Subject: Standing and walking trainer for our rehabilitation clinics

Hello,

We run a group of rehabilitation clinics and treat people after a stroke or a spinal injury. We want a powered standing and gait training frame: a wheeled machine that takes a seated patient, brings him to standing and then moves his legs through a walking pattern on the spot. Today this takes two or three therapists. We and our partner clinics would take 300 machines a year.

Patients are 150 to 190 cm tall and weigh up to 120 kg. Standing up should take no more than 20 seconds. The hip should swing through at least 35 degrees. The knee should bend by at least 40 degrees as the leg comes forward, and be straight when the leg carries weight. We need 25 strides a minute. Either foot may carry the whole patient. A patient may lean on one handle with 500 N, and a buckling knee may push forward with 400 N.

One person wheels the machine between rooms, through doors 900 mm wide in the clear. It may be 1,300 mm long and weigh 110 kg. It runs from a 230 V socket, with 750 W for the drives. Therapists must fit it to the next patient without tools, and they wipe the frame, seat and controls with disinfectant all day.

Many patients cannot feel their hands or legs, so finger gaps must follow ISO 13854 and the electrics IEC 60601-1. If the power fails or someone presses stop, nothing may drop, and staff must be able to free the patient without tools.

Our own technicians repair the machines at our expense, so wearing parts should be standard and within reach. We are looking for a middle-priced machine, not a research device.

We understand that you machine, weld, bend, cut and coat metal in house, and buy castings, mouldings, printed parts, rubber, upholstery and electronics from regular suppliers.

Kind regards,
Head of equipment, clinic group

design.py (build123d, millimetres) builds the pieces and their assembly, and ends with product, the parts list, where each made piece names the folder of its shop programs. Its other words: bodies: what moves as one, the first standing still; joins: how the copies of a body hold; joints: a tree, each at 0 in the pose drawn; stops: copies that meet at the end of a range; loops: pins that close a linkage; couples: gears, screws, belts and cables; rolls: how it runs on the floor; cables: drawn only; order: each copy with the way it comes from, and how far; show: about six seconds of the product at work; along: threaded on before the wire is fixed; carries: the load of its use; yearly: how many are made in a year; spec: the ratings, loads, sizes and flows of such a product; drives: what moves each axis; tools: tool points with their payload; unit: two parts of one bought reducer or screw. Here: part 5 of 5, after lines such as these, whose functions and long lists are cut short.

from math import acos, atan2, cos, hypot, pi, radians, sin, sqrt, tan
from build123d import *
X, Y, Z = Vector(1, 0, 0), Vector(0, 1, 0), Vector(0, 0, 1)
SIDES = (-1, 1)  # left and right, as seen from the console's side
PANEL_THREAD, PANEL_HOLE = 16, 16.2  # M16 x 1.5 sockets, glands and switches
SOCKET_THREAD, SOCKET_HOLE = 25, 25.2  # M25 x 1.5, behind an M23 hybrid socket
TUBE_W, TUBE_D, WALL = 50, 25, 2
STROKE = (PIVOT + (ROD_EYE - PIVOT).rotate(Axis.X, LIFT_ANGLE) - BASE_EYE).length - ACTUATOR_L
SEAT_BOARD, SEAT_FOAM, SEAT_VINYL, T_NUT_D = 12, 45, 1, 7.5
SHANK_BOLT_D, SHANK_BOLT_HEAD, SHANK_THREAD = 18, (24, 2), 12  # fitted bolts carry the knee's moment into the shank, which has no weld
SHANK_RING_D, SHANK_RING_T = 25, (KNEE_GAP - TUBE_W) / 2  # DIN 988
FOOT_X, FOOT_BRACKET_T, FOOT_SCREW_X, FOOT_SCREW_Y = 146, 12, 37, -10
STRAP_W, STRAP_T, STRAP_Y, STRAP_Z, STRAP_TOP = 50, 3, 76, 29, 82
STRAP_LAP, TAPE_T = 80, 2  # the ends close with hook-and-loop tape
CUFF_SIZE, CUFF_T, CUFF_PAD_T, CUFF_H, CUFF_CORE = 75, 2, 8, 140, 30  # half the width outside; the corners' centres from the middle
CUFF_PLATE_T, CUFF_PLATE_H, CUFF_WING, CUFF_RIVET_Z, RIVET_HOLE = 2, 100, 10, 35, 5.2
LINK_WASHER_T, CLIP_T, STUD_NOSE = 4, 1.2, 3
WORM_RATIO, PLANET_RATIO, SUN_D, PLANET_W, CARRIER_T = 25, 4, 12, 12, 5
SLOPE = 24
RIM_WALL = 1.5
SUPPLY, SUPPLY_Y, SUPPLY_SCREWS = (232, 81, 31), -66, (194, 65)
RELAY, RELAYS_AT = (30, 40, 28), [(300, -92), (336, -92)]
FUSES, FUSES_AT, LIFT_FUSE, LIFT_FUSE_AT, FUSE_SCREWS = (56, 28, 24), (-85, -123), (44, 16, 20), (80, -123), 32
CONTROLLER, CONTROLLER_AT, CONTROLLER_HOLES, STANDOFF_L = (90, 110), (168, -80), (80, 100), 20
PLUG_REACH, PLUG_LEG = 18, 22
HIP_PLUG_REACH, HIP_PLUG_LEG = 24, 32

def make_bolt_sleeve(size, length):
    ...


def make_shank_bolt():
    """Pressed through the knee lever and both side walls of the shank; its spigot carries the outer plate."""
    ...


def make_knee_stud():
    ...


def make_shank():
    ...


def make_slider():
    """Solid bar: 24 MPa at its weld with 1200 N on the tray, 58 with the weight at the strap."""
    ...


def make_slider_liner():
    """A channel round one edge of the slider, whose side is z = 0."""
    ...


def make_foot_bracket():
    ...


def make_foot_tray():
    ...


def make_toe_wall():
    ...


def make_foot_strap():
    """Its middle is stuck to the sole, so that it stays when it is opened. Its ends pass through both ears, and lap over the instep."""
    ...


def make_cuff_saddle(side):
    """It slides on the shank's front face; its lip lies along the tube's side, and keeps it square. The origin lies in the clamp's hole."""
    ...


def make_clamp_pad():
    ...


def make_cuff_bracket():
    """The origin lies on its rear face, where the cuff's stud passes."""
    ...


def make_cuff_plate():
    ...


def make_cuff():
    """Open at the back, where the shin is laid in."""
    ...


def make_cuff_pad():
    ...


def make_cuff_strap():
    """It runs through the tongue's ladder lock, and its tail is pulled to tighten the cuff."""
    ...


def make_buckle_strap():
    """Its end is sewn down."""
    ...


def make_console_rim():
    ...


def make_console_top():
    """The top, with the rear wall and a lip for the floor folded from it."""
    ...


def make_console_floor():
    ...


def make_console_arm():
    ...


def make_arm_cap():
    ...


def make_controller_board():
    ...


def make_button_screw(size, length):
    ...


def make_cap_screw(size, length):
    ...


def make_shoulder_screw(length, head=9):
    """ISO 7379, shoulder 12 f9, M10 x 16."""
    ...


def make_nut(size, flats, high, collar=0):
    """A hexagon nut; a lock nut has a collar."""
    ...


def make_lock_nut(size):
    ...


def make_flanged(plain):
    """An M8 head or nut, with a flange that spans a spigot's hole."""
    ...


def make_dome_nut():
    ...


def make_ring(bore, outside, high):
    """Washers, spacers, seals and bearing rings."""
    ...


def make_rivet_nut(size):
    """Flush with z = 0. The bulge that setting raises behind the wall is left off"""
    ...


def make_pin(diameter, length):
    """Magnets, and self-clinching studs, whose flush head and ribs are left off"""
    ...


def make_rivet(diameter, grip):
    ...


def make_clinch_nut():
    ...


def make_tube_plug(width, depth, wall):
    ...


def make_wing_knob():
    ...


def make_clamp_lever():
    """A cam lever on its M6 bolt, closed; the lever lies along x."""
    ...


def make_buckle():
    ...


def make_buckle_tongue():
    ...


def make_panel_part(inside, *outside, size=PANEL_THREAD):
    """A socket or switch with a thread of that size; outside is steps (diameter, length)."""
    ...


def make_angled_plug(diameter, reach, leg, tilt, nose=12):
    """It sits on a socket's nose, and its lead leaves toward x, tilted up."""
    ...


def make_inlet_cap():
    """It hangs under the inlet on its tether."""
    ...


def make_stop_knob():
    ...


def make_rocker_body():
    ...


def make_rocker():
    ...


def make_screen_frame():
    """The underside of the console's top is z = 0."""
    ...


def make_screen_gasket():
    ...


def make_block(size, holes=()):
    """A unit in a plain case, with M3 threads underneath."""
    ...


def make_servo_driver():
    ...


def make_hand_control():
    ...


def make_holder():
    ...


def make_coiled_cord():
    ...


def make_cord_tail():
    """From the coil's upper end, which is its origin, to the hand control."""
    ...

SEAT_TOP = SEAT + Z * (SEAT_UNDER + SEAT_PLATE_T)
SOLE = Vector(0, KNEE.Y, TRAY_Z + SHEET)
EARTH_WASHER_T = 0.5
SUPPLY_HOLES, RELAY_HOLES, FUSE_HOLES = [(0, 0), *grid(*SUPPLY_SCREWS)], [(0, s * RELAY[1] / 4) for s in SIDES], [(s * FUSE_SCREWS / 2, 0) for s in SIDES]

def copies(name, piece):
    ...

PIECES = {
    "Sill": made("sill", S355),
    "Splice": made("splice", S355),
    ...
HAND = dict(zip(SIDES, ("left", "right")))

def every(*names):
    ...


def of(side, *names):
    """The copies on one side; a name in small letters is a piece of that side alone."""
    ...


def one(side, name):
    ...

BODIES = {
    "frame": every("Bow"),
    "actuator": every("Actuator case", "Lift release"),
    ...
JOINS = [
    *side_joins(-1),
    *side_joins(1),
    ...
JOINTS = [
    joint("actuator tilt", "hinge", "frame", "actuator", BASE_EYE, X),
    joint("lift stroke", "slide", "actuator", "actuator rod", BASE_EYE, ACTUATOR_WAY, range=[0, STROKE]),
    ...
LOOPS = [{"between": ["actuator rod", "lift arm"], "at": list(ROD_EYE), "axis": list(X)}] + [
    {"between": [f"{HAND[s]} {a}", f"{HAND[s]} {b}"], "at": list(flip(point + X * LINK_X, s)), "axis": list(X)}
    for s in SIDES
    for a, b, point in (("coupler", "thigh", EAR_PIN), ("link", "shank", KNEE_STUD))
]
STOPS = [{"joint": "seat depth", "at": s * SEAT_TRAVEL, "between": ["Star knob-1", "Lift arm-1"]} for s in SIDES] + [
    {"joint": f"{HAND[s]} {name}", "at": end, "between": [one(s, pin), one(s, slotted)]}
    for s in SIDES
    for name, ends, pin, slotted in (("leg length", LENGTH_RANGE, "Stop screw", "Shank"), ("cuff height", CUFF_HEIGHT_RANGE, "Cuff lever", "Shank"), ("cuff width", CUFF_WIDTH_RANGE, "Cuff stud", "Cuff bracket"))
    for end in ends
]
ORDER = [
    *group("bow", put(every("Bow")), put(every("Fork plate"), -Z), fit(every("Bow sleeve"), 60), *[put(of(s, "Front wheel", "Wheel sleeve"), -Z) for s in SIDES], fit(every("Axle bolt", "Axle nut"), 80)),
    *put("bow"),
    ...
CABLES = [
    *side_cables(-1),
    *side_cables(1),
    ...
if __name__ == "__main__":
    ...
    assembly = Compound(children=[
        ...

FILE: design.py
        *copies("Shank ring", make_ring(SHANK_BOLT_D + 0.1, SHANK_RING_D, SHANK_RING_T)),  # Shank ring
        *copies("Knee pin", make_shoulder_screw(70)),  # Knee pin
        *copies("Knee washer", make_ring(10.5, 20, 2)),  # Knee washer
        *copies("Knee nut", make_lock_nut(10)),  # Knee nut
        *copies("Shank bolt", make_shank_bolt()),  # Shank bolt
        *copies("Shank nut", make_flanged(make_lock_nut(8))),  # Shank nut
        *copies("Knee stud", make_knee_stud()),  # Knee stud
        *copies("Link washer", make_ring(10.5, 25, LINK_WASHER_T)),  # Link washer
        *copies("Link nut", make_dome_nut()),  # Link nut
        *copies("Shank", make_shank()),  # Shank
        *copies("Slider", make_slider()),  # Slider
        *copies("Slider liner", make_slider_liner()),  # Slider liner
        *copies("Stop screw", make_cap_screw(4, 8)),  # Stop screw
        *copies("Length pin", make_clamp_lever()),  # Length pin
        *copies("Length nut", make_ring(6, 14, 10)),  # Length nut
        *copies("Foot bracket", make_foot_bracket()),  # Foot bracket
        *copies("Foot tray", make_foot_tray()),  # Foot tray
        *copies("Toe wall", make_toe_wall()),  # Toe wall
        *copies("Foot strap", make_foot_strap()),  # Foot strap
        *copies("Strap tape", make_block((STRAP_LAP, STRAP_W, TAPE_T))),  # Strap tape
        *copies("Tray screw", make_button_screw(6, 14)),  # Tray screw
        *copies("Left cuff saddle", make_cuff_saddle(-1)),  # Left cuff saddle
        *copies("Right cuff saddle", make_cuff_saddle(1)),  # Right cuff saddle
        *copies("Clamp pad", make_clamp_pad()),  # Clamp pad
        *copies("Cuff lever", make_clamp_lever()),  # Cuff lever
        *copies("Cuff nut", make_clinch_nut()),  # Cuff nut
        *copies("Cuff bracket", make_cuff_bracket()),  # Cuff bracket
        *copies("Saddle bolt", make_button_screw(6, 20)),  # Saddle bolt
        *copies("Saddle nut", make_lock_nut(6)),  # Saddle nut
        *copies("Cuff plate", make_cuff_plate()),  # Cuff plate

        *copies("Cuff stud", make_pin(6, 20)),  # Cuff stud
        *copies("Wing knob", make_wing_knob()),  # Wing knob
        *copies("Cuff", make_cuff()),  # Cuff
        *copies("Cuff pad", make_cuff_pad()),  # Cuff pad
        *copies("Cuff rivet", make_rivet(5, CUFF_T + CUFF_PLATE_T)),  # Cuff rivet
        *copies("Cuff strap", make_cuff_strap()),  # Cuff strap
        *copies("Buckle strap", make_buckle_strap()),  # Buckle strap
        *copies("Buckle", make_buckle()),  # Buckle
        *copies("Buckle tongue", make_buckle_tongue()),  # Buckle tongue
        *copies("Console rim", make_console_rim()),  # Console rim
        *copies("Console top", make_console_top()),  # Console top
        *copies("Console floor", make_console_floor()),  # Console floor
        *copies("Rim plug", make_tube_plug(TUBE_W, TUBE_D, RIM_WALL)),  # Rim plug
        *copies("Console arm", make_console_arm()),  # Console arm
        *copies("Arm sleeve", make_bolt_sleeve(10, TUBE_W)),  # Arm sleeve
        *copies("Arm cap", make_arm_cap()),  # Arm cap
        *copies("Console bolt", make_button_screw(10, 90)),  # Console bolt
        *copies("Console nut", make_lock_nut(10)),  # Console nut
        *copies("Floor nut", make_rivet_nut(4)),  # Floor nut
        *copies("Floor screw", make_button_screw(4, 10)),  # Floor screw
        *copies("Screen frame", make_screen_frame()),  # Screen frame
        *copies("Screen glass", make_block((154, 86, 1))),  # Screen glass
        *copies("Screen gasket", make_screen_gasket()),  # Screen gasket
        *copies("Screen stud", make_pin(3, 10)),  # Screen stud
        *copies("Screen nut", make_nut(3, 5.5, 2.4)),  # Screen nut
        *copies("Stop button", make_panel_part(30, (20, 2), (16, 12))),  # Stop button
        *copies("Stop knob", make_stop_knob()),  # Stop knob
        *copies("Mains switch", make_rocker_body()),  # Mains switch
        *copies("Rocker", make_rocker()),  # Rocker
        *copies("Hip socket", make_panel_part(22, (30, 3), (23, 7), size=SOCKET_THREAD)),  # Hip socket
        *copies("Hip plug", make_angled_plug(28, HIP_PLUG_REACH, HIP_PLUG_LEG, 0, 23)),  # Hip plug
        *copies("Socket nut", make_nut(SOCKET_THREAD, 30, 4)),  # Socket nut
        *copies("Lift socket", make_panel_part(14, (20, 3), (12, 7))),  # Lift socket
        *copies("Lift plug", make_angled_plug(19, PLUG_REACH, PLUG_LEG, SLOPE)),  # Lift plug
        *copies("Fuse holder", make_block(FUSES, FUSE_HOLES)),  # Fuse holder
        *copies("Lift fuse holder", make_block(LIFT_FUSE, FUSE_HOLES)),  # Lift fuse holder
        *copies("Mains inlet", make_panel_part(16, (26, 3), (20, 19))),  # Mains inlet
        *copies("Inlet cap", make_inlet_cap()),  # Inlet cap
        *copies("Handset socket", make_panel_part(14, (20, 3), (12, 7))),  # Handset socket
        *copies("Handset plug", make_angled_plug(16, PLUG_REACH, PLUG_LEG, 0)),  # Handset plug
        *copies("Top panel nut", make_nut(PANEL_THREAD, 19, 3)),  # Top panel nut
        *copies("Floor panel nut", make_nut(PANEL_THREAD, 19, 3)),  # Floor panel nut
        *copies("Earth screw", make_button_screw(4, 12)),  # Earth screw
        *copies("Earth washer", make_ring(4.3, 8, EARTH_WASHER_T)),  # Earth washer
        *copies("Earth nut", make_nut(4, 7, 3.2)),  # Earth nut
        *copies("Power supply", make_block(SUPPLY, SUPPLY_HOLES)),  # Power supply
        *copies("Servo driver", make_servo_driver()),  # Servo driver
        *copies("Stop relay", make_block(RELAY, RELAY_HOLES)),  # Stop relay
        *copies("Unit screw", make_button_screw(3, 6)),  # Unit screw
        *copies("Standoff", make_ring(3, 4.2, STANDOFF_L)),  # Standoff
        *copies("Controller board", make_controller_board()),  # Controller board
        *copies("Board screw", make_button_screw(3, 6)),  # Board screw
        *copies("Handset holder", make_holder()),  # Handset holder
        *copies("Hand control", make_hand_control()),  # Hand control
        *copies("Coiled cord", make_coiled_cord()),  # Coiled cord
        *copies("Cord tail", make_cord_tail()),  # Cord tail
    ])

USER_KG = 120
product = {
    "name": "Powered standing and gait training frame",
    "yearly": 300,
    "pieces": PIECES,
    "bodies": BODIES,
    "joins": JOINS,
    "joints": JOINTS,
    "stops": STOPS,
    "loops": LOOPS,
    "couples": [
        {"follows": f"{HAND[s]} {fast}", "drive": f"{HAND[s]} {slow}", "ratio": ratio, "between": of(s, *pieces), "unit": True}
        for s in SIDES
        for fast, slow, ratio, pieces in (("worm", "crank", WORM_RATIO, ("Worm", "Worm wheel")), ("rotor", "worm", PLANET_RATIO, ("Motor rotor", "Planet carrier")))
    ],
    "drives": [
        # 1.1 N m at the motor, 2.7 at its peak, through 4:1 at 97 per cent and 25:1 at 70. With the whole user on one tray the crank needs 75 N m under the bar,
        # and with the leg at its longest 115 at the strap and 138 on the tray's end (57 rms)
        *[{"joint": f"{HAND[s]} crank", "by": [one(s, "Motor stator"), one(s, "Motor rotor")], "rated": 74, "peak": 180, "speed": 180, "brake": True} for s in SIDES],
        {"joint": "lift stroke", "by": ["Actuator case-1", "Actuator rod-1"], "rated": 6000, "peak": 7500, "speed": 15, "brake": True},  # 9 mm/s under load; the brake is its self-locking screw
    ],
    "tools": [
        *[{"on": one(s, "Foot tray"), "at": list(SOLE + X * s * FOOT_X), "payload_kg": USER_KG / 2} for s in SIDES],
        {"on": "Seat cover-1", "at": list(SEAT_TOP + Z * (SEAT_BOARD + SEAT_FOAM)), "payload_kg": USER_KG},
    ],
    "rolls": {"along": list(-Y), "wheels": [[f"{HAND[s]} {name}", one(s, piece)] for s in SIDES for name, piece in (("front wheel", "Front wheel"), ("castor wheel", "Castor wheels"))]},
    "carries": [{"on": ["Seat cover-1"], "newtons": USER_KG * 10}, {"on": every("Foot tray"), "newtons": USER_KG * 10}],
    "cables": CABLES,
    "order": ORDER,
    "show": [
        {"move": {"lift stroke": STROKE}, "seconds": 1.5},
        {"move": {"left crank": 180}, "seconds": 0.8, "steady": True},
        {"move": {"left crank": 720, "right crank": 540}, "seconds": 3, "steady": True},
        {"move": {"right crank": 720}, "seconds": 0.8, "steady": True},
        {"move": {"lift stroke": 0}, "seconds": 1.2},
    ],
    "spec": {
        "grams": 85000,
        "volts": 230,
        "watts": 750,
        "size": [None, None, 1210],
        "loads": [{"on": "Grab handle-2", "newtons": 500, "way": list(-Z)}, {"on": "Cuff plate-2", "newtons": 400, "way": list(-Y)}, {"on": "Foot tray-2", "newtons": USER_KG * 10, "way": list(-Z)}],
    },
}
